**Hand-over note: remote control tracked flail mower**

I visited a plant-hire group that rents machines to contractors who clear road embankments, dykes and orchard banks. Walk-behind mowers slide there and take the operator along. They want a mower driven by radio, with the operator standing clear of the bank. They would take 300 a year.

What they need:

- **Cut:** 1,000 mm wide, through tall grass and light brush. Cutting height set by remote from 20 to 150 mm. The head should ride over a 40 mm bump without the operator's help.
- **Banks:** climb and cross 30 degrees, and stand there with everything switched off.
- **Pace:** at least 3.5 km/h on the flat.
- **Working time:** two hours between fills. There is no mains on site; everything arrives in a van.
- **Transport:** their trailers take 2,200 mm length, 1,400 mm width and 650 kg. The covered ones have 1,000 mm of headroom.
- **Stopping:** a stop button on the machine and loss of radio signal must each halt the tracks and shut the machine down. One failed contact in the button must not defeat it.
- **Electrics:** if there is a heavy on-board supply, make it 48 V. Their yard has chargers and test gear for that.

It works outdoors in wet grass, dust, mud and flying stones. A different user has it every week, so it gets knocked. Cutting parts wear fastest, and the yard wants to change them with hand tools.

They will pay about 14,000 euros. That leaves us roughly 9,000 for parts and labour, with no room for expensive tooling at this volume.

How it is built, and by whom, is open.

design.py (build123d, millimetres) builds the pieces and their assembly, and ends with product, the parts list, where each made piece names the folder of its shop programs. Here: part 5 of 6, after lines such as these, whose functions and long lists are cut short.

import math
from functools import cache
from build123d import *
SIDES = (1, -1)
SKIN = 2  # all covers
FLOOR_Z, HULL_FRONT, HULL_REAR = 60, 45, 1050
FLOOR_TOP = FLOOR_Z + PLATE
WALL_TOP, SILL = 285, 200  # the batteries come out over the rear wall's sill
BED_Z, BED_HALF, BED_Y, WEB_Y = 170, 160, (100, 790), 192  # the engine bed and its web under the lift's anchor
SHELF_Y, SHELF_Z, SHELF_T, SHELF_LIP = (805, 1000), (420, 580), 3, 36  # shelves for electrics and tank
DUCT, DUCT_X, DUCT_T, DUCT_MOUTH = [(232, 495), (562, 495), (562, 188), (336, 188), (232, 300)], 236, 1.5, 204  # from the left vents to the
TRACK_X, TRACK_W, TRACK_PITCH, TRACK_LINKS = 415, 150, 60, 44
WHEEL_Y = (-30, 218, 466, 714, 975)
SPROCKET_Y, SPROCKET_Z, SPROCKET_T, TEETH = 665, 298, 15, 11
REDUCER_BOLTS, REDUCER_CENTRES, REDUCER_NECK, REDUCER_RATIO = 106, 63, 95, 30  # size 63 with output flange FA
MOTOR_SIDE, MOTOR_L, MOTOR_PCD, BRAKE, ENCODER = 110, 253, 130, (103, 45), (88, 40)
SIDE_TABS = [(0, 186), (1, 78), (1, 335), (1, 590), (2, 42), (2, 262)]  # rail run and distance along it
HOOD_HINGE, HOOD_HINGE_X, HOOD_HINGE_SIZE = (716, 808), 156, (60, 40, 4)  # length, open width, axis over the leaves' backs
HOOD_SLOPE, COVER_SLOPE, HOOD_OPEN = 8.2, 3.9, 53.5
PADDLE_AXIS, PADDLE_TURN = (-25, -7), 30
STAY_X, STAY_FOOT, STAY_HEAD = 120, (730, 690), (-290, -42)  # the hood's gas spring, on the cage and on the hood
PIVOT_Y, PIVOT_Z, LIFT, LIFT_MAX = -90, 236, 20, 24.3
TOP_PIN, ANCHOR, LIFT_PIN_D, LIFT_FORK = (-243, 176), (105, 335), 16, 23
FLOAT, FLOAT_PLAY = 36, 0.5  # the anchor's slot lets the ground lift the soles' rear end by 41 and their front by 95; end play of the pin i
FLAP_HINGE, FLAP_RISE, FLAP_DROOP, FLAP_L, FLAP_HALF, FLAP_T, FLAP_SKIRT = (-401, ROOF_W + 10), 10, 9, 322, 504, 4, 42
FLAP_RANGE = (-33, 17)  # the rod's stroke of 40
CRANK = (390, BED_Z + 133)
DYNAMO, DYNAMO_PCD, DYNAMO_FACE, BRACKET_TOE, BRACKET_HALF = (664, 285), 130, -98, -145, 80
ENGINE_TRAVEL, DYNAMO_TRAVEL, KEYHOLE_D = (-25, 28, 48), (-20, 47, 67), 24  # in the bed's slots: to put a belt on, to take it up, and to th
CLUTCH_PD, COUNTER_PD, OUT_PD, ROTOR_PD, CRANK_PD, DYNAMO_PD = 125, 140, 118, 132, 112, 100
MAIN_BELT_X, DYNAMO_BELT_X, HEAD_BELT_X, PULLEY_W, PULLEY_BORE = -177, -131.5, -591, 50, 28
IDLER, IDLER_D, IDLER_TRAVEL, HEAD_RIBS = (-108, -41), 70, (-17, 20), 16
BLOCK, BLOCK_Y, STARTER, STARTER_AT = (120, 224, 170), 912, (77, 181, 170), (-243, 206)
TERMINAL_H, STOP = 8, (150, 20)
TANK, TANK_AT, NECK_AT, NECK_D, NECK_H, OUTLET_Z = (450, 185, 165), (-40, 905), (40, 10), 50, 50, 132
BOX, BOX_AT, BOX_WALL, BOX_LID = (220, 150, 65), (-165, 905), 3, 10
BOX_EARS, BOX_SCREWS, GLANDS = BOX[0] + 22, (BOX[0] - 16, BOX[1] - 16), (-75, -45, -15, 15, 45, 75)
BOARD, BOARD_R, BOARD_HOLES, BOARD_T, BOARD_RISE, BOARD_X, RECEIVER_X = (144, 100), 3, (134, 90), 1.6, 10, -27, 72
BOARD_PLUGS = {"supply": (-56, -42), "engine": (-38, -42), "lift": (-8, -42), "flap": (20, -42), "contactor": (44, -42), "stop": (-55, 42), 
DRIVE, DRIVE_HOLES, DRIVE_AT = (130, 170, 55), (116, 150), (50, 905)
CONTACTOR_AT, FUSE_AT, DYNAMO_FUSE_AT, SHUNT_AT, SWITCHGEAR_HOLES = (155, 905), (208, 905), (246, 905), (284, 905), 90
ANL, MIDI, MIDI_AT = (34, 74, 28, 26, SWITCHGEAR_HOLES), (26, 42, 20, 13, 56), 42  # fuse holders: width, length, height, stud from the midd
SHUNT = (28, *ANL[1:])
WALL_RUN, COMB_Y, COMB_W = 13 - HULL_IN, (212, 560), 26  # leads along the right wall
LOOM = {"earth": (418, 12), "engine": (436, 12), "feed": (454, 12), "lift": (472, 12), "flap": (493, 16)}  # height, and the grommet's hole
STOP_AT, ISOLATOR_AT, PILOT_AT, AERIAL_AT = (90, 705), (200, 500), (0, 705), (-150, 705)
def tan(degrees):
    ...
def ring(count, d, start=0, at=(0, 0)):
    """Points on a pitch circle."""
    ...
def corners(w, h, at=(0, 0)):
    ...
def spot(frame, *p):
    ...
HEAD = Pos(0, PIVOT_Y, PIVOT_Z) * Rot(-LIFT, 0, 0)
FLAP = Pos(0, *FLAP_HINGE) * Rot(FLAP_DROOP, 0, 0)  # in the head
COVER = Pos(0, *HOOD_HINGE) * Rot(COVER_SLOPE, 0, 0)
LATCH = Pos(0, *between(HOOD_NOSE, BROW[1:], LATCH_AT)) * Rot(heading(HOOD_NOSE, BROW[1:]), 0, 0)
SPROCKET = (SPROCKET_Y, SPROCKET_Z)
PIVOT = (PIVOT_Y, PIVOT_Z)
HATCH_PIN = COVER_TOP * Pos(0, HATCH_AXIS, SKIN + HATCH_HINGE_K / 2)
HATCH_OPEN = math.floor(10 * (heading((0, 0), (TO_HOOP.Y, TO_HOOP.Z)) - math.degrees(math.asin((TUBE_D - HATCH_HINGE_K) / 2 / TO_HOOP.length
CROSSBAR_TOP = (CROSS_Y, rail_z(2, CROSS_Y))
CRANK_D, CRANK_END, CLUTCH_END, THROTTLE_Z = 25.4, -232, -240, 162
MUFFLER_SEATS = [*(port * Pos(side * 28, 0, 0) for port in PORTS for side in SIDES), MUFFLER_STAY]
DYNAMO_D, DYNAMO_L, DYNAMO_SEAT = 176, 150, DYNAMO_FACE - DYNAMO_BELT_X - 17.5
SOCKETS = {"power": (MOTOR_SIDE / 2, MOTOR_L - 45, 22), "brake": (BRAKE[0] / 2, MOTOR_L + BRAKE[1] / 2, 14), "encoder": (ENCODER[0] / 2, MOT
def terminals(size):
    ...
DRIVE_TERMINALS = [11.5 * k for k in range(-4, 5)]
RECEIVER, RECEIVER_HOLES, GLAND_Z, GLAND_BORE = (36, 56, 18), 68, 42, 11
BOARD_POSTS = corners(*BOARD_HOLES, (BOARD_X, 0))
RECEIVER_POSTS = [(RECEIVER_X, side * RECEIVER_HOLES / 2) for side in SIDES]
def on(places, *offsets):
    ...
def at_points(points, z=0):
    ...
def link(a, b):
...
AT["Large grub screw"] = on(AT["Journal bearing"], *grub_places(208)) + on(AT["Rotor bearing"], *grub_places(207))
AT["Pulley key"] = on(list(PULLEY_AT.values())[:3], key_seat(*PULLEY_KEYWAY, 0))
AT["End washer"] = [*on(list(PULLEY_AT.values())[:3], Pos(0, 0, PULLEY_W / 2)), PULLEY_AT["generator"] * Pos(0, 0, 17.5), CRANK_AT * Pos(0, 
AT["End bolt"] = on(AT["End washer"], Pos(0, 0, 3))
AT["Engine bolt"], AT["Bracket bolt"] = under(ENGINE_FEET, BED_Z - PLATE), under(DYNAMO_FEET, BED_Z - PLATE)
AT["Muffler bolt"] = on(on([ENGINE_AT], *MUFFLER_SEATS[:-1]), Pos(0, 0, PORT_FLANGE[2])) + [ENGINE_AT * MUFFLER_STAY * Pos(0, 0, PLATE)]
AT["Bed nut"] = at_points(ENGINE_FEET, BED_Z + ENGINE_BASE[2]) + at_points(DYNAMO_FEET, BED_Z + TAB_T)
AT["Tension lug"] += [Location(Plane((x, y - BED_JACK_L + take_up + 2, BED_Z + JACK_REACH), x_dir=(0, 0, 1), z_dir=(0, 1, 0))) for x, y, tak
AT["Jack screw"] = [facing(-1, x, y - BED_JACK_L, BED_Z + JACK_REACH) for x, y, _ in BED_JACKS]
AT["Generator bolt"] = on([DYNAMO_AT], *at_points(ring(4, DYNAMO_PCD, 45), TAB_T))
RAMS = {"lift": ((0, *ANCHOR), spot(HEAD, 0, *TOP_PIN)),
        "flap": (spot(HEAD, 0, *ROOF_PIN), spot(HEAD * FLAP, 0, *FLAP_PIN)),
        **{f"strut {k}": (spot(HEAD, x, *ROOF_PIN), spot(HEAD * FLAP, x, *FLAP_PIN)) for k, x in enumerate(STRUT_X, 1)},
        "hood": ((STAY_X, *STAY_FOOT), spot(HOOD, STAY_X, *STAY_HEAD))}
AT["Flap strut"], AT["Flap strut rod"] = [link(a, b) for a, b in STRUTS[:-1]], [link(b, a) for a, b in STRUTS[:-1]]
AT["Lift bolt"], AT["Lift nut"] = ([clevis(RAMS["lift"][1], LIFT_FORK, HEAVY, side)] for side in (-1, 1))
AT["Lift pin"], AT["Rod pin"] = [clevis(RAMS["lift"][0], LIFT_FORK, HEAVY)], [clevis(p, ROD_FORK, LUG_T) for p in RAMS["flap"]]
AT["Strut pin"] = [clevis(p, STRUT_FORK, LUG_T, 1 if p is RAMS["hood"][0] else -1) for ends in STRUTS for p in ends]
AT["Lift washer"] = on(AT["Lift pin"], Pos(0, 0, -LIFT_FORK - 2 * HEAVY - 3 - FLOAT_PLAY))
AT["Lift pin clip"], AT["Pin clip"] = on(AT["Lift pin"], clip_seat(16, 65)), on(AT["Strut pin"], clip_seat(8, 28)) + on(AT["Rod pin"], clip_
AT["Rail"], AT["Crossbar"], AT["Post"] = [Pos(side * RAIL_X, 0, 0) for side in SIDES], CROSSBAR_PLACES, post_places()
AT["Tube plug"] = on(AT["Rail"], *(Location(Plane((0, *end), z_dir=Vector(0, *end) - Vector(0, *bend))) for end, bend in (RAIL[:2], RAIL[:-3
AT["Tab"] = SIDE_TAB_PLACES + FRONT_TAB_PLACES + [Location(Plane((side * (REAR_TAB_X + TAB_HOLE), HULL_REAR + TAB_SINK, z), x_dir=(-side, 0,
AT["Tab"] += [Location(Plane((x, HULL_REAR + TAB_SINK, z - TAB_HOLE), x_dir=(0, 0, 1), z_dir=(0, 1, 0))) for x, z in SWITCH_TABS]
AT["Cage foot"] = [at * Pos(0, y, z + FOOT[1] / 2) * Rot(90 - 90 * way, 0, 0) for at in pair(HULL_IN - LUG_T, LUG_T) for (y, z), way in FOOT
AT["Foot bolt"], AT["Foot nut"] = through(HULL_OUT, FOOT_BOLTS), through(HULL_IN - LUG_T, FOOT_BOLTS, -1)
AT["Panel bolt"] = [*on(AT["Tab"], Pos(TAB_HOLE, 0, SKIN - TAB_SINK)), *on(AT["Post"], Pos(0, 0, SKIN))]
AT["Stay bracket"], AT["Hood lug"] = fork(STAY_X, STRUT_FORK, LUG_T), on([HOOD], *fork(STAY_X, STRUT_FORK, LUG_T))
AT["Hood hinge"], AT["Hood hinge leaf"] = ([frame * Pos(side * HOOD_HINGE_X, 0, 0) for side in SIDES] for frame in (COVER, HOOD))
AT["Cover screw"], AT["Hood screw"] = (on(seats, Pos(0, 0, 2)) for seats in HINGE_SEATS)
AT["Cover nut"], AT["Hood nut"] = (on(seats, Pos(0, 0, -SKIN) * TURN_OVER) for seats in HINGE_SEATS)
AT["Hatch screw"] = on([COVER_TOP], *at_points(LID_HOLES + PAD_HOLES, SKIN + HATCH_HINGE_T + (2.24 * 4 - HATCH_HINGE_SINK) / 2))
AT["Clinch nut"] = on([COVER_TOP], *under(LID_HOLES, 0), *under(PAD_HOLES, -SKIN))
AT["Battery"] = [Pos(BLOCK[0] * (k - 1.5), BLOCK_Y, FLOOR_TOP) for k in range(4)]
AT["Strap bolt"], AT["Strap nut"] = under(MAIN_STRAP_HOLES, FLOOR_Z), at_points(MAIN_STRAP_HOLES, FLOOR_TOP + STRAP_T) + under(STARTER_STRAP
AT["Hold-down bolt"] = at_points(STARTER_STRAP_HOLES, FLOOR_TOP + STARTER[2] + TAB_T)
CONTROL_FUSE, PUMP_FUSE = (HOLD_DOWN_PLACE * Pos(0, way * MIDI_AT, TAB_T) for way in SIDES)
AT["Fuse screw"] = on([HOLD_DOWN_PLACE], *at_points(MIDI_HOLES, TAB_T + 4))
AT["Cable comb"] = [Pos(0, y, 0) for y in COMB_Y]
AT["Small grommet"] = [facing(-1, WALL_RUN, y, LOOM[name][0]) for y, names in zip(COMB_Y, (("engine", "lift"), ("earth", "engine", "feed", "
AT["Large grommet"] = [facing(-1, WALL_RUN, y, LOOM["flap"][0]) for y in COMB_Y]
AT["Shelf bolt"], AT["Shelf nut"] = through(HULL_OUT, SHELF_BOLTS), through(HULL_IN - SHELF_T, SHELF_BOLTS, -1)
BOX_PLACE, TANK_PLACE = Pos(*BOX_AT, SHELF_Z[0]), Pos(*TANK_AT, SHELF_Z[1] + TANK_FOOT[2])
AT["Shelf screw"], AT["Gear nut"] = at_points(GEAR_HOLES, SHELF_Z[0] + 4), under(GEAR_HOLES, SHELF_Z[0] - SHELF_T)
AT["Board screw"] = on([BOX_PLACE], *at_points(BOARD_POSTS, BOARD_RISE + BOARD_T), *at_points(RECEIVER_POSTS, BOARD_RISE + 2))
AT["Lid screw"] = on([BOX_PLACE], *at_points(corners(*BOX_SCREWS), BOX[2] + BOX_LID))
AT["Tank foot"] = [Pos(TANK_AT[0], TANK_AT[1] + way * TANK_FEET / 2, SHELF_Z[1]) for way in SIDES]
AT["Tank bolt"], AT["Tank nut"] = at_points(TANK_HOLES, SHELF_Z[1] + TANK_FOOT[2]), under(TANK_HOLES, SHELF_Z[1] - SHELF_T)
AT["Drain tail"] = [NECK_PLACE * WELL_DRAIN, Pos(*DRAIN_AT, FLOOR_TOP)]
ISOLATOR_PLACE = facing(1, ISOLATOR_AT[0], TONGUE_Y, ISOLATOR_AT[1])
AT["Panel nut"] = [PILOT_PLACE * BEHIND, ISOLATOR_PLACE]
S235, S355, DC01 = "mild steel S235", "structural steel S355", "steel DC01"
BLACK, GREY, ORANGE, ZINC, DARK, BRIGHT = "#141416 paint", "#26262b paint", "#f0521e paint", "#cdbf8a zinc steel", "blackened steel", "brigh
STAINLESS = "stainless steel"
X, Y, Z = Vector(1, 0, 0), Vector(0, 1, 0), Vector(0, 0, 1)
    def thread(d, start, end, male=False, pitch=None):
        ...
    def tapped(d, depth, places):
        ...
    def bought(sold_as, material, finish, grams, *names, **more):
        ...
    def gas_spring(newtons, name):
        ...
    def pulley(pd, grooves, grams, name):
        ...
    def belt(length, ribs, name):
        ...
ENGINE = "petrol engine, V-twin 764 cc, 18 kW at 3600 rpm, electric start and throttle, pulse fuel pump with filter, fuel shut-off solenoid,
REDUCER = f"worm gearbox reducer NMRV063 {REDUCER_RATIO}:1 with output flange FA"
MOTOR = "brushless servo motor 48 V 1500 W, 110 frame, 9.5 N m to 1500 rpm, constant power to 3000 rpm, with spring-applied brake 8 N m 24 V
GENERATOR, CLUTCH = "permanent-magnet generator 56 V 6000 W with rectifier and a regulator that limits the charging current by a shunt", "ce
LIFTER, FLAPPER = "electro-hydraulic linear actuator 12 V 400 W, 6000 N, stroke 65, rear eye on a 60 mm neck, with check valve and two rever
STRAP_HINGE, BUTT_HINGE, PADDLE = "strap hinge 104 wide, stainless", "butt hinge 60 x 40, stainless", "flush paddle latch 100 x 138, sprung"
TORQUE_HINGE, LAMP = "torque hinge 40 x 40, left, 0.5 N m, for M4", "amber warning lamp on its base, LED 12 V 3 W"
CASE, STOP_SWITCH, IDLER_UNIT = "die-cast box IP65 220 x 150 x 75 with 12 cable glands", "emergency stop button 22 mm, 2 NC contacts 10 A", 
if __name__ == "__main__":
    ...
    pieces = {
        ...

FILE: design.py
        **bought("end cover for UCF207", "cast iron", BLACK, 330, "Rotor cap"), **bought("end cover for UCF208", "cast iron", BLACK, 400, "Journal cap"),
        **bought(f"rubber track {TRACK_W} x {TRACK_PITCH} x {TRACK_LINKS}, steel cords", "rubber NR", "#2a2a2c rubber", 13000, "Track"),

        **bought(ENGINE, "aluminium A380", "aluminium", 29000, "Engine", threads=tapped(8, 24, MUFFLER_SEATS)),
        **bought(ENGINE, "PP", "black plastic", 2500, "Engine shroud"), **bought(ENGINE, DC01, BLACK, 4000, "Muffler"),
        **bought(ENGINE, "alloy steel 42CrMo4", BRIGHT, 12000, "Crankshaft", threads=tapped(10, 32, [Pos(0, 0, -CRANK_END)])),
        **bought(CLUTCH, "steel", BRIGHT, 2600, "Clutch hub"), **bought(CLUTCH, "steel", DARK, 2900, "Clutch drum"),
        **bought(GENERATOR, "aluminium A380", "aluminium", 7500, "Generator", threads=tapped(8, 16, at_points(ring(4, DYNAMO_PCD, 45)))),
        **bought(GENERATOR, "steel", BRIGHT, 4500, "Generator rotor", threads=tapped(10, 28, [Pos(0, 0, DYNAMO_SEAT + 34)])),
        **pulley(CRANK_PD, 2, 1400, "Crank pulley"), **pulley(DYNAMO_PD, 2, 1100, "Generator pulley"), **pulley(COUNTER_PD, 3, 3200, "Countershaft pulley"),
        **{name: bought(f"ribbed belt pulley {HEAD_RIBS} PK {pd}, bored and keyed", "cast iron", DARK, grams, name)[name] for name, pd, grams in (("Output pulley", OUT_PD, 2150), ("Rotor pulley", ROTOR_PD, 2500))},
        **bought(f"ribbed belt {HEAD_RIBS} PK 1170", "rubber EPDM", "black rubber", 370, "Head belt"),  # thin enough to bend back round the idler
        **belt(1382, 3, "Main belt"), **belt(882, 2, "Generator belt"),  # 3600 rpm give 2870 at the rotor and 4030 at the generator
        **bought(IDLER_UNIT, "steel", ZINC, 110, "Idler sleeve"), **bought(IDLER_UNIT, "steel", ZINC, 730, "Idler"),
        **bought(REDUCER, "aluminium A380", "#7f8c99 paint", 4200, "Left reducer", "Right reducer", threads=tapped(8, 10, at_points(ring(4, MOTOR_PCD, 45, (0, REDUCER_CENTRES)), REDUCER_NECK))),
        **bought(REDUCER, "tin bronze CuSn12Ni2", "bronze", 1800, "Worm wheel"), **bought(REDUCER, "case-hardening steel 16MnCr5", BRIGHT, 600, "Worm"),
        **bought(MOTOR, "aluminium 6063-T6", BLACK, 6800, "Track motor"), **bought(MOTOR, "steel", BRIGHT, 3100, "Track motor rotor"), **bought(MOTOR, "steel", BLACK, 1800, "Track brake"),
        **bought(LIFTER, "steel", BLACK, 6000, "Lift cylinder"), **bought(LIFTER, "steel C45", "chrome", 1000, "Lift ram"),
        **bought(FLAPPER, "aluminium 6063-T6", BLACK, 900, "Flap rod"), **bought(FLAPPER, "stainless steel 304", STAINLESS, 250, "Flap ram"),
        **gas_spring(100, "Flap strut"), **gas_spring(400, "Hood strut"),
        **bought(STRAP_HINGE, "stainless steel 304", STAINLESS, 170, "Flap hinge"), **bought(STRAP_HINGE, "stainless steel 304", STAINLESS, 220, "Flap hinge leaf"),
        **bought(BUTT_HINGE, "stainless steel 304", STAINLESS, 25, "Hood hinge", "Hood hinge leaf"),
        **bought(PADDLE, "steel", BLACK, 260, "Latch pan"), **bought(PADDLE, "steel", BLACK, 120, "Latch paddle"),
        **bought(TORQUE_HINGE, "zinc die-cast", BLACK, 32.5, "Hatch hinge"), **bought(TORQUE_HINGE, "zinc die-cast", BLACK, 26.6, "Hatch hinge leaf"),
        **bought(TORQUE_HINGE, "stainless steel 303", STAINLESS, 6, "Hatch hinge pin"),
        **bought("fuel cock M16 x 1.5, with a hose tail at each end", "brass CW617N", "nickel", 120, "Fuel cock", threads=[thread(16, (0, 0, 0), (0, 0, -12), True, 1.5)]),
        **bought("weighted fuel pick-up with strainer, for 6 mm hose", "brass C360", "brass", 45, "Fuel pick-up"),
        **bought("self-adhesive NBR sponge ring 126 x 108 x 10", "foam", "black rubber", 6, "Well seal"),
        **bought("weld-on filler neck 50", S235, BLACK, 180, "Filler neck", threads=[thread(NECK_D, (0, 0, NECK_H), (0, 0, NECK_H - 16), True)]),
        **bought("vented fuel cap 50", "PA6", "black plastic", 45, "Fuel cap", threads=[thread(NECK_D, (0, 0, NECK_H), (0, 0, NECK_H - 16))]),

        **bought("sealed lead-acid traction battery 12 V 45 Ah", "ABS", "black plastic", 12500, "Battery"), **bought("sealed lead-acid starter battery 12 V 20 Ah", "ABS", "black plastic", 6000, "Starter battery"),
        **bought("two-channel brushless servo drive 48 V, 2 x 40 A, limited to 60 A, with two 24 V brake outputs", "aluminium 6063-T6", "aluminium", 1500, "Servo drive"),
        **bought("DC contactor 48 V 200 A, coil 12 V", "PA6", "black plastic", 430, "Contactor"), **bought("ANL fuse 150 A in its holder", "PA6", "black plastic", 130, "Main fuse"),
        **bought("ANL fuse 125 A in its holder", "PA6", "black plastic", 130, "Generator fuse"), **bought("current shunt 200 A 50 mV on its base", "PA6", "black plastic", 150, "Battery shunt"),
        **bought("MIDI fuse 20 A in its holder", "PA6", "black plastic", 40, "Control fuse"), **bought("MIDI fuse 40 A in its holder", "PA6", "black plastic", 40, "Pump fuse"),
        **bought("self-adhesive EPDM sponge strip 50 x 10, 470 long", "foam", "black rubber", 35, "Battery pad"),
        **bought("rubber grommet for a 12 mm hole, 12 x 8, 2 mm panel", "rubber", "black rubber", 0.9, "Small grommet", flexible=True),
        **bought("rubber grommet for a 16 mm hole, 16 x 12, 2 mm panel", "rubber", "black rubber", 1.2, "Large grommet", flexible=True),
        **bought(CASE, "aluminium A380", "grey paint", 900, "Control box",
                 threads=tapped(3, 8, at_points(BOARD_POSTS + RECEIVER_POSTS, BOARD_RISE)) + tapped(4, 12, at_points(corners(*BOX_SCREWS), BOX[2]))),
        **bought(CASE, "aluminium A380", "grey paint", 330, "Control lid"), **bought("radio receiver 2.4 GHz, 12 V, 12 channels with switched outputs that go off without signal", "ABS", "black plastic", 35, "Receiver"),
        **bought(STOP_SWITCH, "PA6", "red plastic", 35, "Stop button", threads=[thread(22, (0, 0, -SKIN), (0, 0, -16), True)]),
        **bought(STOP_SWITCH, "PA6", "black plastic", 40, "Stop contacts", threads=[thread(22, (0, 0, -SKIN), (0, 0, -18))]),
        **bought("pilot lamp 22 mm, LED 12 V 0.3 W", "PC", "green plastic", 20, "Pilot lamp", threads=[thread(22, (0, 0, 0), (0, 0, -16), True)]),
        **bought("two-pole battery switch 48 V, 200 A and 30 A, 22 mm", "PA6", "red plastic", 130, "Battery switch", threads=[thread(22, (0, 0, -SHELF_T), (0, 0, 14), True)]),
        **bought(LAMP, "PC", "#ffa319 plastic", 40, "Warning lamp"), **bought(LAMP, "PA6", "black plastic", 45, "Lamp base", threads=[thread(12, (0, 0, 0), (0, 0, -14), True)]),
        **bought("stub aerial 2.4 GHz", "TPE", "black plastic", 15, "Aerial", threads=[thread(6, (0, 0, 0), (0, 0, -14), True)]),
        **{name: bought(f"panel nut M{d}", "brass C360", "nickel", grams, name, threads=[thread(d, (0, 0, 0), (0, 0, height))])[name]
           for name, d, height, grams in (("Panel nut", 22, 6, 12), ("Lamp nut", 12, 5, 6), ("Aerial nut", 6, 3.2, 2))}}

    # ------------------------------------------------------------ what moves, and what holds together

    def every(*names):
        return [f"{name}-{k + 1}" for name in names for k in range(len(AT[name]) if name in AT else 1)]

    def share(k, of, *names):
        """The k-th of so many equal shares of each name's copies."""
        return [copy for name in names for copy in every(name)[k * len(AT[name]) // of:(k + 1) * len(AT[name]) // of]]

    def some(name, *numbers):
        return [f"{name}-{k}" for k in numbers]

    def joined(kind, copies, *hosts):
        """The copies in equal shares, each joined to its host."""
        return [[copy, hosts[k * len(hosts) // len(copies)], kind] for k, copy in enumerate(copies)]

    def hinge(name, parent, at, **more):
        return {"name": name, "type": "hinge", "on": parent, "moves": name, "at": [*at], "axis": [1, 0, 0], **more}

    HANDS = ("left", "right")
    ROLLERS = [f"{hand} wheel {k + 1}" for hand in HANDS for k in range(len(WHEEL_Y))]
    KNIVES = every("Straight knife", "Bent knife")
    ENDS = {"lift": ("float", "head", "Lift cylinder-1", "Lift ram-1"), "flap": ("head", "flap", "Flap rod-1", "Flap ram-1"), "hood": ("frame", "hood", "Hood strut-1", "Hood strut rod-1"),
            **{f"strut {k}": ("head", "flap", f"Flap strut-{k}", f"Flap strut rod-{k}") for k in (1, 2, 3, 4)}}
    bodies = {
        "frame": every("Tub"),
        **{f"{hand} sprocket": [*share(k, 2, "Worm wheel", "Drive shaft", "Reducer key", "Sprocket key", "Shaft bearing insert", "Sprocket hub", "Sprocket", "Hub screw", "Sprocket bolt",
                                       "Journal bearing insert"), *share(k, 4, "Small grub screw", "Large grub screw")] for k, hand in enumerate(HANDS)},
        **{f"{hand} motor": share(k, 2, "Worm", "Track motor rotor") for k, hand in enumerate(HANDS)},
        **{name: share(k, len(ROLLERS), "Wheel hub", "Wheel disc", "Wheel bearing outer") for k, name in enumerate(ROLLERS)},
        "head": [*every("Shell", "Left end plate", "Right end plate", "Beam", "Lift arm", "Lift bush", "Top lug", "Roof lug", "Shaft tube", "Cheek", "Skid side", "Left sole", "Right sole", "Cheek bolt",
                        "Cheek nut", "Guard tab", "Belt guard", "Guard bolt", "Flap hinge", "Roof screw", "Roof nut", "Slot cover", "Rotor bearing", "Rotor bearing bolt", "Rotor bearing nut", "Rotor cap",
                        "Plate bearing bolt", "Plate bearing nut", "Head belt", "Guard back", "Idler spacer", "Idler shield", "Idler sleeve", "Idler bolt", "Idler nut", "Flap stop"),
                 *some("Guard post", 1, 2, 3), *some("Post bolt", 1, 2, 3), "Countershaft bearing-2", *some("Cap screw", 5, 6),
                 "Lift bolt-1", "Lift nut-1", "Rod pin-1", *some("Strut pin", 1, 3, 5, 7), *some("Pin clip", 1, 3, 5, 7, 11)],
        "flap": [*every("Flap", "Flap rib", "Flap ridge", "Flap lug", "Flap hinge leaf", "Leaf screw", "Leaf nut"), "Rod pin-2", *some("Strut pin", 2, 4, 6, 8), *some("Pin clip", 2, 4, 6, 8, 12)],
        "rotor": [*every("Rotor tube", "Left stub", "Right stub", "Rotor lug", "Balance weight", "Flail bush", "Flail bolt", "Flail nut", "Rotor bearing insert", "Rotor pulley"), *share(1, 2, "Large grub screw"),
                  "Pulley key-3", "End washer-3", "End bolt-3"],
        **{knife.lower(): [knife] for knife in KNIVES},
        "countershaft": [*every("Countershaft", "Countershaft bearing insert", "Countershaft pulley", "Output pulley"), *share(1, 2, "Small grub screw"),
                         *(copy for name in ("Pulley key", "End washer", "End bolt") for copy in some(name, 1, 2))],
        "crankshaft": [*every("Crankshaft", "Clutch hub", "Clutch drum", "Crank pulley"), "End washer-5", "End bolt-5"],
        "generator": [*every("Generator rotor", "Generator pulley"), "End washer-4", "End bolt-4"],
        "idler": every("Idler"),
        "float": every("Lift pin", "Lift washer", "Lift pin clip"),
        "hood": [*every("Hood", "Hood lug", "Hood hinge leaf", "Hood screw", "Hood nut", "Latch pan"), "Strut pin-10", "Pin clip-10"],
        "paddle": every("Latch paddle"),
        "hatch": [*every("Hatch", "Hatch hinge leaf"), *share(0, 2, "Hatch screw", "Clinch nut")],
        **{f"{name} {part}": [copy] for name, ends in ENDS.items() for part, copy in zip(("tube", "rod"), ends[2:])}}

    joins = [  # MIG welds; the tank and the covers' corners are TIG welded; the wheel discs on their inner faces only, away from the bearing seats
        *joined("weld", every("Hull side", "Engine bed", "Lift lug", "Bearing lug", "Anchor lug", "Battery stop", "Weld nut"), "Tub-1"), *joined("weld", some("Lift lug", 2, 3), *every("Hull side")),
        *joined("weld", every("Anchor lug", "Bed web"), "Engine bed-1"), *joined("weld", every("Cable comb"), "Hull side-2"), ["Cover end-1", "Pulley cover-1", "weld"],
        *(join for name in ("Axle doubler", "Idler doubler", "Stay doubler") for join in joined("weld", every(name), *every("Hull side"))), ["Air duct-1", "Hull side-1", "weld"],
        *joined("weld", every("Tension lug"), *every("Idler doubler", "Left track plate", "Right track plate", "Engine bed", "Engine bed")),
        *joined("weld", every("Journal bearing nut"), *every("Left track plate", "Right track plate")),
        *joined("weld", every("Wheel disc"), *every("Wheel hub")), *joined("press", every("Wheel bearing outer"), *every("Wheel hub")),
        *joined("weld", every("Left end plate", "Right end plate", "Beam", "Lift arm", "Top lug", "Roof lug"), "Shell-1"), *joined("weld", every("Left end plate", "Right end plate", "Lift arm", "Top lug"), "Beam-1"),
        *joined("weld", every("Shaft tube") + some("Guard post", 1, 2, 3), "Right end plate-1"), *joined("weld", some("Guard post", 4, 5), "Bearing lug-1"),
        *joined("weld", every("Guard tab"), "Guard back-1"), *joined("weld", every("Flap stop"), *every("Cheek")),
        *joined("press", every("Lift bush"), *every("Lift arm")), *joined("weld", every("Left sole", "Right sole"), *every("Skid side")),
        *joined("weld", every("Flap rib", "Flap ridge", "Flap lug"), "Flap-1"), *joined("weld", every("Left stub", "Right stub", "Rotor lug", "Balance weight"), "Rotor tube-1"),
        *(join for rail in every("Rail") for join in joined("weld", every("Hoop", "Crossbar"), rail)), *joined("weld", every("Cage foot"), *every("Rail")),
        *([tab, f"Rail-{1 + (at.position.X < 0)}", "weld"] for tab, at in zip(every("Tab"), AT["Tab"][:-2])), *joined("weld", every("Tab")[-2:], "Crossbar-3"),
        *joined("weld", every("Post"), "Crossbar-2", "Crossbar-2", *every("Rail")),
        *joined("weld", every("Stay bracket"), "Crossbar-2"), ["Striker-1", "Crossbar-1", "weld"], *joined("weld", every("Hood lug"), "Hood-1"), *joined("press", every("Cover nut"), "Rear cover-1"),
        *joined("press", every("Clinch nut"), "Hatch-1", "Rear cover-1"), ["Well seal-1", "Rear cover-1", "glue"], *joined("weld", every("Drain tail"), "Spill well-1", "Tub-1"),
        *joined("weld", every("Tank top", "Tank foot"), "Tank tray-1"), *joined("weld", every("Tank outlet", "Filler neck", "Spill well"), "Tank top-1"),
        *joined("snap", every("Circlip"), *every("Trunnion")), *joined("press", every("Tube plug"), *every("Rail")), ["Battery pad-1", "Battery strap-1", "glue"],
        *(join for nut, sheet in (("Roof nut", "Shell-1"), ("Leaf nut", "Flap-1"), ("Gear nut", "Control shelf-1"), ("Tank nut", "Tank shelf-1")) for join in joined("press", every(nut), sheet))]

    joints = [
        *(hinge(f"{hand} sprocket", "frame", (side * TRACK_X, *SPROCKET)) for hand, side in zip(HANDS, SIDES)),
        *({**hinge(f"{hand} motor", "frame", at.position), "axis": [0, 0, 1]} for hand, at in zip(HANDS, AT["Worm"])),
        *(hinge(name, "frame", at.position) for name, at in zip(ROLLERS, WHEEL_AT)),
        hinge("lift", "frame", (0, *PIVOT), moves="head", range=[round(LIFT - LIFT_MAX, 1), LIFT], after={"float": 0}),
        hinge("flap", "head", spot(HEAD, 0, *FLAP_HINGE), range=[*FLAP_RANGE], after={"float": 0}, holds_by=["Flap rod-1", "Flap ram-1"]),  # the lift's pin stays forward meanwhile; the rod's screw is self-locking
        {"name": "float", "type": "slide", "on": "frame", "moves": "float", "at": [0, *ANCHOR], "axis": [0, 1, 0], "range": [0, FLOAT], "holds_by": "load"},  # the head's weight keeps it forward
        hinge("rotor", "head", ROTOR_AT.position), hinge("countershaft", "head", COUNTER_AT.position), hinge("idler", "head", spot(HEAD, HEAD_BELT_X, *IDLER)),
        hinge("crankshaft", "frame", (0, *CRANK)), hinge("generator", "frame", (0, *DYNAMO)),
        *(hinge(knife.lower(), "rotor", at.position, slack=True) for knife, at in zip(KNIVES, FLAIL_AT + on(FLAIL_AT, Pos(), Pos()))),
        hinge("hood", "frame", (0, *HOOD_HINGE), range=[-HOOD_OPEN, 0], after={"paddle": PADDLE_TURN}, holds_by=["Hood strut-1", "Hood strut rod-1"]),  # open: 26 N m against 17
        hinge("paddle", "hood", spot(LATCH, 0, *PADDLE_AXIS), range=[0, PADDLE_TURN], holds_by="hand"),  # its spring is inside the bought latch
        hinge("hatch", "frame", HATCH_PIN.position, range=[0, HATCH_OPEN], holds_by=["Hatch hinge-1", "Hatch hinge leaf-1"]),  # 0.5 N m against 0.26
        *(hinge(f"{name} tube", ends[0], RAMS[name][0]) for name, ends in ENDS.items()),
        *({"name": f"{name} rod", "type": "slide", "on": f"{name} tube", "moves": f"{name} rod", "at": [*b], "axis": [*(Vector(b) - Vector(a)).normalized()]} for name, (a, b) in RAMS.items())]
    loops = [{"between": [f"{name} rod", ends[1]], "at": [*RAMS[name][1]], "axis": [1, 0, 0]} for name, ends in ENDS.items()]
    couples = [
        *({"follows": f"{hand} motor", "drive": f"{hand} sprocket", "ratio": REDUCER_RATIO, "between": [f"Worm-{k}", f"Worm wheel-{k}"], "unit": True} for k, hand in enumerate(HANDS, 1)),
        *({"follows": name, "drive": f"{name.split()[0]} sprocket", "between": [f"Wheel disc-{2 * k + 1}", f"Sprocket-{k // len(WHEEL_Y) + 1}"], "belt": f"Track-{k // len(WHEEL_Y) + 1}"}
          for k, name in enumerate(ROLLERS)),
        {"follows": "countershaft", "drive": "crankshaft", "between": ["Countershaft pulley-1", "Clutch drum-1"], "belt": "Main belt-1"},
        {"follows": "rotor", "drive": "countershaft", "between": ["Rotor pulley-1", "Output pulley-1"], "belt": "Head belt-1"},
        {"follows": "idler", "drive": "countershaft", "between": ["Idler-1", "Output pulley-1"], "belt": "Head belt-1", "crossed": True},
        {"follows": "generator", "drive": "crankshaft", "between": ["Generator pulley-1", "Crank pulley-1"], "belt": "Generator belt-1"}]
    STOPS = [("paddle", 0, "Latch paddle", "Latch pan"), ("paddle", PADDLE_TURN, "Latch paddle", "Latch pan"), ("hood", -HOOD_OPEN, "Hood strut rod", "Hood strut"),
             ("hatch", 0, "Hatch", "Rear cover"), ("hatch", HATCH_OPEN, "Hatch", "Hoop"), ("flap", FLAP_RANGE[1], "Flap", "Flap stop"), ("float", 0, "Lift pin", "Anchor lug"), ("float", FLOAT, "Lift pin", "Anchor lug")]
    drives = [  # tracks: 9.5 N m x 30 x 0.7; a slope of 35 degrees takes 180 N m a side with rolling, and the motor's brake holds 240
        *({"joint": f"{hand} sprocket", "by": share(k, 2, "Track motor", "Track motor rotor"), "rated": 190, "peak": 300, "speed": 600, "brake": True} for k, hand in enumerate(HANDS)),
        {"joint": "lift", "by": ["Lift cylinder-1", "Lift ram-1"], "rated": 780, "peak": 780, "speed": 6, "brake": True},  # 6000 N on an arm of 131 or more; the check valve holds it
        {"joint": "flap", "by": ["Flap rod-1", "Flap ram-1"], "rated": 56, "peak": 56, "speed": 8, "brake": True},  # 2000 N on an arm of 28 or more, of which the struts take 450; its screw holds it
        {"joint": "crankshaft", "by": ["Engine-1", "Crankshaft-1"], "rated": 48, "peak": 52, "speed": 21600}]

    # ------------------------------------------------------------ order of assembly

    def put(copies, way, travel):
        return [{"put": copies, "from": [round(v, 4) for v in Vector(way).normalized()], "travel": travel}]

    def place_of(copy):
        name, k = copy.rsplit("-", 1)
        return AT[name][int(k) - 1]

    def fit(copies, travel, way=Z):
        """Each copy comes from its own way: one step for each direction."""
        ways = {}
        for copy in copies:
            ways.setdefault(tuple(round(v, 4) + 0 for v in Vector(spot(place_of(copy), *way)) - place_of(copy).position), []).append(copy)
        return [step for key, batch in ways.items() for step in put(batch, key, travel)]

    def each(copies, way, travel):
        return [step for copy in copies for step in put([copy], way, travel)]

    def singly(copies, travel):
        return [step for copy in copies for step in fit([copy], travel)]

    def via(copy, *moves):
        return [{"put": [copy], "path": [[*move] for move in moves]}]

    def group(name, steps, way, travel):
        return [{"group": name, "steps": steps}, *put([f"@{name}"], way, travel)]

    def first(*copies):
        return [{"put": [*copies]}]

    def wound(*names):  # endless, and slipped slack over their wheels
        return [{"put": [copy], "in_place": "wound"} for copy in every(*names)]

    def pinned(name, *pins):
        return fit(some(f"{name} pin", *pins), 70 if name == "Lift" else 40)

    def inner_nut(nut, out):
        """The way of an axle's or stay's nut: some lie under a reducer, and some in or under the air duct."""
        x, y, _ = place_of(nut).position
        if x > 0 and WEB_Y < y < DUCT[1][0]:
            return via(nut, out * -100, Z * 550)
        return via(nut, out * -27, *[(0, 150, 0)] * (y == WHEEL_Y[3]))

    UP_HEAD, OUT_FLAP, UP_COVER = (Vector(spot(frame, *Z)) - frame.position for frame in (HEAD, HEAD * FLAP, COVER))

    AHEAD = Vector(spot(HEAD, *-Y)) - HEAD.position
    hull = [*first("Tub-1"), *put(["Hull side-1"], X, 20), *put(["Hull side-2"], -X, 20), *fit(every("Weld nut") + ["Drain tail-2"], 15),
            *group("bed", [*first("Engine bed-1"), *put(["Bed web-1"], -Z, 110), *put(some("Tension lug", 5, 6), Z, 20)], Z, 580), *put(every("Battery stop"), Z, 580), *put(every("Anchor lug"), Z, 200),
            *put(every("Lift lug", "Bearing lug"), -Y, 220), *put(some("Guard post", 4, 5), X, 20), *fit(every("Axle doubler", "Idler doubler", "Stay doubler"), 10),
            *fit(some("Tension lug", 1, 2), 30, X),
            *put(every("Cable comb"), X, 20), *put(["Air duct-1"], -X, 20)]
    drive_units, tracks = [], []
    for k, (hand, side) in enumerate(zip(("Left", "Right"), SIDES)):
        mine, out = lambda *names: share(k, 2, *names), X * side
        drive_units += [
            *put([f"{hand} reducer-1", *mine("Worm wheel", "Worm")], Z, 420), *put(mine("Drive pad"), out, 20),
            *(step for nut in mine("Reducer nut") for step in put([nut], (0, place_of(nut).position.Y - SPROCKET_Y, place_of(nut).position.Z - SPROCKET_Z), 45)), *put(mine("Reducer bolt"), out, 40),
            *put(mine("Track motor", "Track motor rotor", "Track brake"), Z, 260), *put(mine("Motor bolt"), Z, 350),
            *group(f"{hand} shaft", [*first(*mine("Drive shaft")), *put(mine("Shaft bearing", "Shaft bearing insert"), -out, 190), *fit(mine("Reducer key", "Sprocket key"), 10)], out, 170),
            *put(mine("Shaft bearing bolt"), out, 30), *fit(share(k, 4, "Small grub screw"), 12),
            *group(f"{hand} sprocket", [*first(*mine("Sprocket hub")), *put(mine("Sprocket"), out, 35), *put(mine("Sprocket bolt"), out, 35)], out, 175), *fit(mine("Hub screw"), 14)]
        for n in range(k * len(WHEEL_Y), (k + 1) * len(WHEEL_Y)):
            wheel = lambda *names: share(n, len(WHEEL_AT), *names)
            inner, outer = zip(wheel("Wheel bearing inner"), wheel("Wheel bearing outer"))
            tracks += group(f"wheel {n + 1}", [*first(*wheel("Wheel hub")), *fit(wheel("Wheel disc"), 30), *put([*inner], -out, 20), *put(wheel("Axle"), out, 180), *put([*outer], out, 65),
                                               *put(wheel("Inner sleeve"), -out, 80), *put(wheel("Outer sleeve"), out, 50)], out, 40)
        tracks += [
            *put(mine("Stay"), out, 40), *(step for nut in mine("Inner nut") for step in inner_nut(nut, out)),
            {"put": mine("Track"), "in_place": "wound"},
            *group(f"{hand} plate", [*first(f"{hand} track plate-1"), *put([f"Tension lug-{k + 3}", *mine("Journal bearing nut")], -out, 30)], out, 85), *put(mine("Outer nut"), out, 30),
            *put(mine("Journal bearing", "Journal bearing insert"), out, 55), *put(mine("Journal bearing bolt"), out, 40),  # bolted last, where the shaft puts it
            *fit(share(k, 4, "Large grub screw"), 14), *put(mine("Journal cap"), out, 25), *put(share(k, 3, "Cap screw"), out, 25)]
    flap = [*first("Flap-1"), *fit(every("Leaf nut"), 10), *put(every("Flap rib"), -OUT_FLAP, 45), *put(every("Flap ridge", "Flap lug"), OUT_FLAP, 20)]
    rotor = [*first("Rotor tube-1"), *put(["Left stub-1"], X, 35), *put(["Right stub-1"], -X, 35), *fit(every("Rotor lug", "Balance weight"), 30, -Z)]
    for k, at in enumerate(FLAIL_AT):
        station = lambda *names: share(k, len(FLAIL_AT), *names)
        rotor += [*group(f"flail {k + 1}", [*first(*station("Flail bush")), *put(station("Straight knife"), X, 12), *put(station("Bent knife")[:1], X, 12), *put(station("Bent knife")[1:], -X, 12)],
                         at.position - STATIONS[k].position, 110), *put(station("Flail bolt"), -X, 41), *put(station("Flail nut"), X, 15)]
    head = [
        *first("Shell-1"), *fit(every("Roof nut"), 10), *put(["Beam-1"], -AHEAD, 20), *put(every("Lift arm"), -AHEAD, 80), *put(["Left end plate-1"], X, 20), *put(["Right end plate-1"], -X, 20),
        *put(every("Top lug", "Roof lug"), UP_HEAD, 80), *put(every("Shaft tube"), -AHEAD, 80), *put(some("Guard post", 1, 2, 3), -X, 20), *fit(every("Lift bush"), 20), *put(["Idler bolt-1"], X, 125),
        *fit(every("Rotor bearing bolt"), 45), *group("rotor", rotor, -UP_HEAD, 340),
        *(step for k, side in enumerate(SIDES) for step in [
            *put(share(k, 2, "Slot cover"), X * side, 100), *put(share(k, 2, "Rotor bearing", "Rotor bearing insert"), X * side, 100),
            *group(f"cheek {k + 1}", [*first(f"Cheek-{k + 1}"), *put([f"Flap stop-{k + 1}"], -X * side, 20)], AHEAD, 330),
            *group(f"skid {k + 1}", [*first(f"Skid side-{k + 1}"), *put([("Left sole-1", "Right sole-1")[k]], -UP_HEAD, 20)], X * side, 20)]),
        *singly(every("Rotor bearing nut"), 20), *fit(every("Cheek bolt"), 30), *fit(every("Cheek nut"), 20), *fit(share(1, 2, "Large grub screw"), 14), *fit(every("Rotor cap"), 25), *fit(some("Cap screw", 5, 6), 25),
        *group("flap", flap, AHEAD, 400), *put(every("Flap hinge", "Flap hinge leaf"), UP_HEAD, 80), *fit(every("Roof screw", "Leaf screw"), 15),
        *(step for name, ends in ENDS.items() if ends[0] == "head" for step in put([*ends[2:]], UP_HEAD, 50)),
        *pinned("Rod", 1, 2), *pinned("Strut", *range(1, 9)), *fit(some("Pin clip", *range(1, 9), 11, 12), 25, -X)]
    engine = [*first("Engine-1", "Crankshaft-1"), *put(["Engine shroud-1"], X, 300), *put(["Muffler-1"], -X, 80),
              *(step for bolt in some("Muffler bolt", 1, 2, 3, 4) for step in via(bolt, X * -26, (0, math.copysign(300, place_of(bolt).position.Y - CRANK[0]), 150))), *fit(["Muffler bolt-5"], 150),
              *put(["Crank pulley-1"], -X, 125), *put(["Clutch hub-1", "Clutch drum-1"], -X, 90),
              *fit(["End washer-5"], 10), *fit(["End bolt-5"], 30), *put(every("Engine bolt"), -Z, 36), *put(some("Bed nut", 1, 2, 3, 4), Z, 20)]
    generator = [*first("Generator bracket-1"), *put(every("Bracket bolt"), -Z, 30), *put(some("Bed nut", 5, 6), Z, 20), *put(["Generator-1", "Generator rotor-1"], X, 55), *fit(every("Generator bolt"), 22),
                 *put(["Generator pulley-1"], -X, 40), *fit(["End washer-4"], 10), *fit(["End bolt-4"], 30)]
    drive_line = [
        *fit(every("Trunnion"), 65, -Z), *fit(every("Circlip"), 6), *fit(every("Trunnion screw"), 36), *put(["Lift cylinder-1", "Lift ram-1"], Z, 320), *pinned("Lift", 1), *fit(["Lift bolt-1"], 80), *fit(["Lift nut-1"], 25),
        *put(every("Lift washer"), -X, 15), *fit(every("Lift pin clip"), 40, -X),
        *put(share(0, 2, "Countershaft bearing", "Countershaft bearing insert"), X, 20), *singly(every("Lug bearing bolt"), 30), *put(["Countershaft-1"], -X, 380),
        *put(share(1, 2, "Countershaft bearing", "Countershaft bearing insert"), -X, 105), *fit(every("Plate bearing bolt"), 40), *fit(every("Plate bearing nut"), 20), *fit(share(1, 2, "Small grub screw"), 12),
        *each(["Idler spacer-1", "Idler shield-1"], -X, 120), *group("guard back", [*first("Guard back-1"), *put(every("Guard tab"), -X, 20)], -X, 80), *put(["Cover cheek-1"], X, 80), *fit(every("Post bolt"), 20),
        *fit(every("Pulley key"), 10), *put(["Countershaft pulley-1"], X, 55), *put(["Output pulley-1", "Rotor pulley-1"], -X, 55), *fit(some("End washer", 1, 2, 3), 10), *fit(some("End bolt", 1, 2, 3), 30),
        *wound("Head belt"), *put(["Idler sleeve-1", "Idler-1"], -X, 80), *put(["Idler nut-1"], -X, 20),
        {"group": "engine", "steps": engine}, *via("@engine", Y * ENGINE_TRAVEL[2], Z * 490), {"group": "generator", "steps": generator}, *via("@generator", Y * DYNAMO_TRAVEL[2], Z * 490),
        *wound("Generator belt", "Main belt"),
        {"group": "pulley cover", "steps": [*first("Pulley cover-1"), *put(["Cover end-1"], X, 20)]}, *via("@pulley cover", (89, 0, 0), (0, 0, 520)), *fit(some("Tub bolt", 1, 2), 18),
        *put(["Belt guard-1"], -X, 100), *fit(every("Guard bolt"), 15)]
    starter = [*each(every("Starter battery", "Starter strap"), Z, 480), *put(every("Hold-down bolt"), Z, 400), *fit(some("Strap nut", 3, 4), 15),
               *put(every("Control fuse", "Pump fuse"), Z, 400), *put(every("Fuse screw"), Z, 400), *fit(every("Small grommet", "Large grommet"), 8)]
    over_sill = (0, 0, SILL - FLOOR_Z), (0, 260, 0)
    batteries = [*(step for block in every("Battery") for step in via(block, *over_sill)),
                 {"group": "strap", "steps": [*first("Battery strap-1"), *put(["Battery pad-1"], -Z, 180)]}, *via("@strap", *over_sill), *fit(every("Strap bolt"), 25), *(step for nut in some("Strap nut", 1, 2) for step in via(nut, *over_sill))]
    controls = [*first("Control shelf-1"), *fit(every("Gear nut"), 10), *put(every("Servo drive", "Contactor", "Main fuse", "Generator fuse", "Battery shunt", "Control box"), Z, 20), *put(every("Shelf screw"), Z, 80),
                *via("Battery switch-1", (0, -48, 0), (0, 0, 70)), *fit(["Panel nut-2"], 50), *put(every("Relay board", "Receiver"), Z, 60),
                *put(every("Board screw"), Z, 60), *put(["Control lid-1"], Z, 20), *put(every("Lid screw"), Z, 25)]
    tank = [*first("Tank tray-1"), *put(["Tank top-1"], Z, 170), *put(every("Tank foot"), -Z, 20), *put(["Tank outlet-1"], -Y, 20), *put(["Filler neck-1"], Z, 20),
            *put(["Spill well-1"], Z, 60), *fit(["Drain tail-1"], 10), *put(["Fuel cock-1"], -Y, 35), *put(["Fuel pick-up-1"], Z, 240)]
    cage = [*first("Rail-1"), *put(every("Crossbar"), -X, 20), *put(["Hoop-1"], (-1, 0, tan(20)), 20), *put(["Rail-2"], (-1, 0, -tan(20)), 20), *fit(every("Tab")[:-6], 20, X), *fit(every("Tab")[-6:], 20),
            *put(share(0, 2, "Cage foot"), X, 20), *put(share(1, 2, "Cage foot"), -X, 20), *fit(every("Post"), 20), *put(every("Stay bracket"), Vector(0, *STAY_FOOT) - Vector(0, *CROSSBAR_TOP), 20),
            *put(["Striker-1"], Z, 30), *fit(every("Tube plug"), 16)]
    switch_panel = [*first("Switch panel-1"), *put(every("Stop button", "Pilot lamp", "Aerial"), Y, 45), *put(every("Stop contacts", "Aerial nut"), -Y, 50), *fit(["Panel nut-1"], 50)]
    rear_cover = [*first("Rear cover-1"), *fit(every("Cover nut") + share(1, 2, "Clinch nut"), 30), *put(["Well seal-1"], -UP_COVER, 20), *put(["Hinge pad-1"], UP_COVER, 20), *put(every("Warning lamp", "Lamp base"), UP_COVER, 20),
                  *put(["Lamp nut-1"], -UP_COVER, 20), *group("hatch", [*first("Hatch-1"), *fit(share(0, 2, "Clinch nut"), 10)], UP_COVER, 20),
                  *put(every("Hatch hinge", "Hatch hinge leaf", "Hatch hinge pin"), UP_COVER, 20), *fit(every("Hatch screw"), 15)]
    lid = [*first("Hood-1"), *fit(every("Hood lug"), 120, -Z), *put(["Latch pan-1", "Latch paddle-1"], Vector(spot(LATCH, *Z)) - LATCH.position, 60),
           *put(every("Hood hinge", "Hood hinge leaf"), Z, 20), *fit(every("Hood screw"), 15), *fit(every("Hood nut"), 12)]
    REAR_SIDE_BOLTS = [bolt for bolt, (run, _) in zip(every("Panel bolt"), 2 * SIDE_TABS) if run == 2]
    order = [
        *hull, *drive_units, *tracks, *fit(every("Tension screw", "Jack screw"), 60), *starter, *group("head", head, -Y, 240), *drive_line,
        *group("controls", controls, Z, 260), *group("tank shelf", [*first("Tank shelf-1"), *fit(every("Tank nut"), 10)], Z, 100), *fit(every("Shelf bolt"), 21), *fit(every("Shelf nut"), 15),
        *group("tank", tank, Z, 60), *put(every("Tank bolt"), Z, 180), *put(["Fuel cap-1"], Z, 20),
        {"group": "cage", "steps": cage}, *via("@cage", Y * -8, Z * 520), *fit(every("Foot bolt"), 21),
        *(step for nut in every("Foot nut") for step in via(nut, X * math.copysign(32, -place_of(nut).position.X), Z * 300 if place_of(nut).position.Y > SHELF_Y[0] else Y * -200)), *batteries,
        *put(["Hood strut-1", "Hood strut rod-1"], Z, 60), *pinned("Strut", 9), *fit(["Pin clip-9"], 25, -X),
        *put(["Left rear side-1"], (1, 0, 1), 80), *put(["Right rear side-1"], (-1, 0, 1), 80), *fit(REAR_SIDE_BOLTS, 15),
        *group("switch panel", switch_panel, Y, 55), *group("rear cover", rear_cover, (0, 1, 0.3), 400), {"group": "hood", "steps": lid}, *via("@hood", Vector(spot(LATCH, *Y * 11.5)) - LATCH.position, (0, 0, 40), (0, -300, 300)),
        *fit(every("Cover screw"), 15), *via("Strut pin-10", (-30, 0, 0), (0, 0, -85), (295, 0, 0)), *fit(["Pin clip-10"], 25, -X),
        *put(["Front panel-1"], (0, -1, 1), 40), *put(["Left front side-1"], (1, 0, 1), 80), *put(["Right front side-1"], (-1, 0, 1), 80), *put(["Rear panel-1"], Y, 40),
        *fit([bolt for bolt in every("Panel bolt") if bolt not in REAR_SIDE_BOLTS], 15), *fit(some("Tub bolt", 3, 4), 18)]

    # ------------------------------------------------------------ cables

    def lead(d, finish, *corners):
        """A cable through corners (x, y, z) on the frame or (body, (x, y, z)), bent at 3.2 diameters."""
        hosts, spots = zip(*((c[0], Vector(c[1])) if isinstance(c[0], str) else ("frame", Vector(c)) for c in corners))
        runs = [b - a for a, b in zip(spots, spots[1:])]
        marks = [(hosts[0], spots[0], runs[0])]
        for host, corner, before, after in zip(hosts[1:], spots[1:], runs, runs[1:]):
            reach = 3.2 * d * tan(before.get_angle(after) / 2)
            marks += [(host, corner - before.normalized() * reach, before), (host, corner + after.normalized() * reach, after)]
        marks.append((hosts[-1], spots[-1], runs[-1]))
        return {"d": d, "finish": finish, "through": [[host, [round(v, 1) for v in at], [round(v, 3) for v in way.normalized()]] for host, at, way in marks]}

    def post(block, way):
        return (BLOCK[0] * (block - 1.5), BLOCK_Y + way * (BLOCK[1] / 2 - 22), POST_Z)

    def terminal(k, y, z=SHELF_Z[0] + 26):
        """The way into the drive's k-th terminal from y."""
        x = DRIVE_AT[0] + DRIVE_TERMINALS[k]
        return [(x, y, z), (x, DRIVE_AT[1] + 4 - DRIVE_HOLES[1] / 2, z)]

    def gland(way, k, pad, out=31):
        """From a pad in the control box out through a gland."""
        x, z = BOX_AT[0] + GLANDS[k], SHELF_Z[0] + GLAND_Z
        return [spot(BOX_PLACE, *pad), (x, BOX_AT[1] + way * (BOX[1] / 2 - 16), z), (x, BOX_AT[1] + way * (BOX[1] / 2 + out), z)]

    def pad(name):
        return (BOARD_X + BOARD_PLUGS[name][0], BOARD_PLUGS[name][1], BOARD_RISE + BOARD_T)

    def along_wall(name, y, start=799):
        return [(WALL_RUN, start, LOOM[name][0]), (WALL_RUN, y, LOOM[name][0])]

    def loop(start, z, end):
        """Up from one stud and down onto another."""
        return [start, up(start, z), up(end, z), end]

    def motor_lead(k, name, terminal_k, drop=None):
        """From a socket of the k-th track motor to the drive; drop: the x, y and z where it turns across."""
        start = spot(AT["Track motor"][k], 0, SOCKETS[name][0] + 8, SOCKETS[name][1])
        x, y, z = drop or start
        return [start, *[(SIDES[k] * x, *start[1:]), (SIDES[k] * x, y, z)] * bool(drop), *terminal(terminal_k, y, z)[:1], *terminal(terminal_k, y)]

    def on_lift(*p):
        return "lift tube", spot(link(*RAMS["lift"]), *p)

    RED, BLUE, RUBBER, HOSE = "red rubber", "blue rubber", "black rubber", "#303030 rubber"
    POST_Z, BACK_RUN, STUD_Z = FLOOR_TOP + BLOCK[2] + TERMINAL_H, SHELF_Y[1] + 11, SHELF_Z[0] + 77
    (FUSE_IN, FUSE_OUT), (CHARGE_OUT, CHARGE_IN), (SHUNT_OUT, SHUNT_IN) = ([(x, y + way * ANL[3], SHELF_Z[0] + ANL[2] + 10) for way in SIDES] for x, y in (FUSE_AT, DYNAMO_FUSE_AT, SHUNT_AT))
    MINUS, PLUS = ((STARTER_AT[0] + x, STARTER_AT[1] + y, POST_Z) for x, y in terminals(STARTER))
    CONTROL_OUT, CONTROL_IN, PUMP_IN, PUMP_OUT = (spot(at, 0, way * MIDI[3], MIDI[2] + 10) for at in (CONTROL_FUSE, PUMP_FUSE) for way in SIDES)
    POLE_IN, POLE_OUT = (spot(ISOLATOR_PLACE, 0, way * 18, -48) for way in SIDES)
    LINK_Z = FUSE_IN[2] + 5
    up = lambda p, z: (*p[:2], z)
    # 48 V rail, 25 mm2: four 12 V 45 Ah blocks in series, through the shunt, and the 56 V 107 A generator, through its 125 A fuse, meet at the 150 A main fuse;
    #   battery switch, contactor and servo drive follow. The generator's regulator reads the shunt and keeps the charging current to 13 A.
    #   Each track motor (38 A, 60 A peak) has a power, an encoder and a brake lead from its channel of the drive. Without 48 V, or at a standstill, the brakes' springs close.
    # 12 V rail: the starter battery, charged by the engine; 16 mm2 to the starter; 6 mm2 through the 40 A fuse to the lift pump (33 A), which the two solenoids in its pump block switch;
    #   2.5 mm2 through the 20 A fuse and the battery switch's second pole to the relay board, which has a 15 A fuse of its own.
    #   The board's relays reverse the flap rod (4 A) and work the lift's two solenoids, the starter solenoid, the ignition, the fuel solenoid and the contactor's coil; it feeds the lamps and the receiver.
    #   The receiver commands the board, the drive and the throttle. One contact of the stop button breaks the relays' coils and the other their loads: the contactor opens, the brakes close,
    #   the rods stop, the ignition is earthed and the fuel is shut off. Nothing starts again until the transmitter resets the board.
    # Each thin lead holds all the cores of its plug. Lugs, terminal boots, ties beside the grommets and the hoses' clips are left out
    cables = [
        *(lead(10, RED, *loop(post(k, way), POST_Z + 45, post(k + 1, way))) for k, way in ((0, -1), (1, 1), (2, -1))),
        lead(10, RED, post(3, 1), up(post(3, 1), 320), (SHUNT_AT[0], BACK_RUN + 22, 380), (SHUNT_AT[0], BACK_RUN + 22, 510), up(SHUNT_IN, 510), SHUNT_IN),
        *(lead(10, RED, up(CHARGE_OUT, LINK_Z), up(stud, LINK_Z)) for stud in (SHUNT_OUT, FUSE_IN)),
        lead(10, RED, FUSE_OUT, up(FUSE_OUT, 540), (ISOLATOR_AT[0] + 16, 950, ISOLATOR_AT[1]), spot(ISOLATOR_PLACE, 16, 0, -48)),
        lead(10, RED, spot(ISOLATOR_PLACE, -16, 0, -48), (CONTACTOR_AT[0], CONTACTOR_AT[1] + 14, STUD_Z)),
        lead(10, RED, (CONTACTOR_AT[0], CONTACTOR_AT[1] - 14, STUD_Z), (152, 765, STUD_Z), *terminal(8, 765)),
        lead(10, RUBBER, post(0, 1), up(post(0, 1), 380), *terminal(4, 785, 380)[:1], *terminal(4, 785)),
        lead(10, RED, spot(DYNAMO_AT, 25, 0, -DYNAMO_L - 10), (160, DYNAMO[0] + 25, DYNAMO[1]), (160, 790, 400), (160, 790, LINK_Z), up(CHARGE_IN, LINK_Z)),
        lead(10, RUBBER, spot(DYNAMO_AT, -25, 0, -DYNAMO_L - 10), (110, DYNAMO[0] - 25, DYNAMO[1]), (110, 730, 320), (110, 880, 320), up(post(0, 1), POST_Z + 5)),
        lead(4, BLUE, (DYNAMO_FACE + DYNAMO_L, DYNAMO[0], DYNAMO[1] + 45), (90, DYNAMO[0], DYNAMO[1] + 45), (130, 795, 395), (SHUNT_AT[0] + 22, 795, 440), (SHUNT_AT[0] + 22, SHUNT_AT[1], 440),
             (SHUNT_AT[0] + SHUNT[0] / 2, SHUNT_AT[1] + 12, 440)),
        *(lead(d, finish, *motor_lead(k, name, terminals[k], drop)) for k in (0, 1)
          for name, d, finish, terminals, drop in (("power", 11, "orange rubber", (7, 0), None), ("encoder", 6, BLUE, (6, 1), (142, 764, 555)), ("brake", 5, RUBBER, (5, 2), (152, 746, 570)))),
        lead(6, RED, PLUS, (PLUS[0] + 16, PLUS[1] + 6, 300), up(PUMP_IN, 300), PUMP_IN), lead(5, RED, *loop(PUMP_IN, 320, CONTROL_IN)),
        lead(5, RED, CONTROL_OUT, up(CONTROL_OUT, 320), *((WALL_RUN, y, LOOM["feed"][0]) for y in (250, BACK_RUN + 11)), (130, BACK_RUN + 11, 454), (POLE_IN[0], 965, 440), (POLE_IN[0], 965, POLE_IN[2]), POLE_IN),
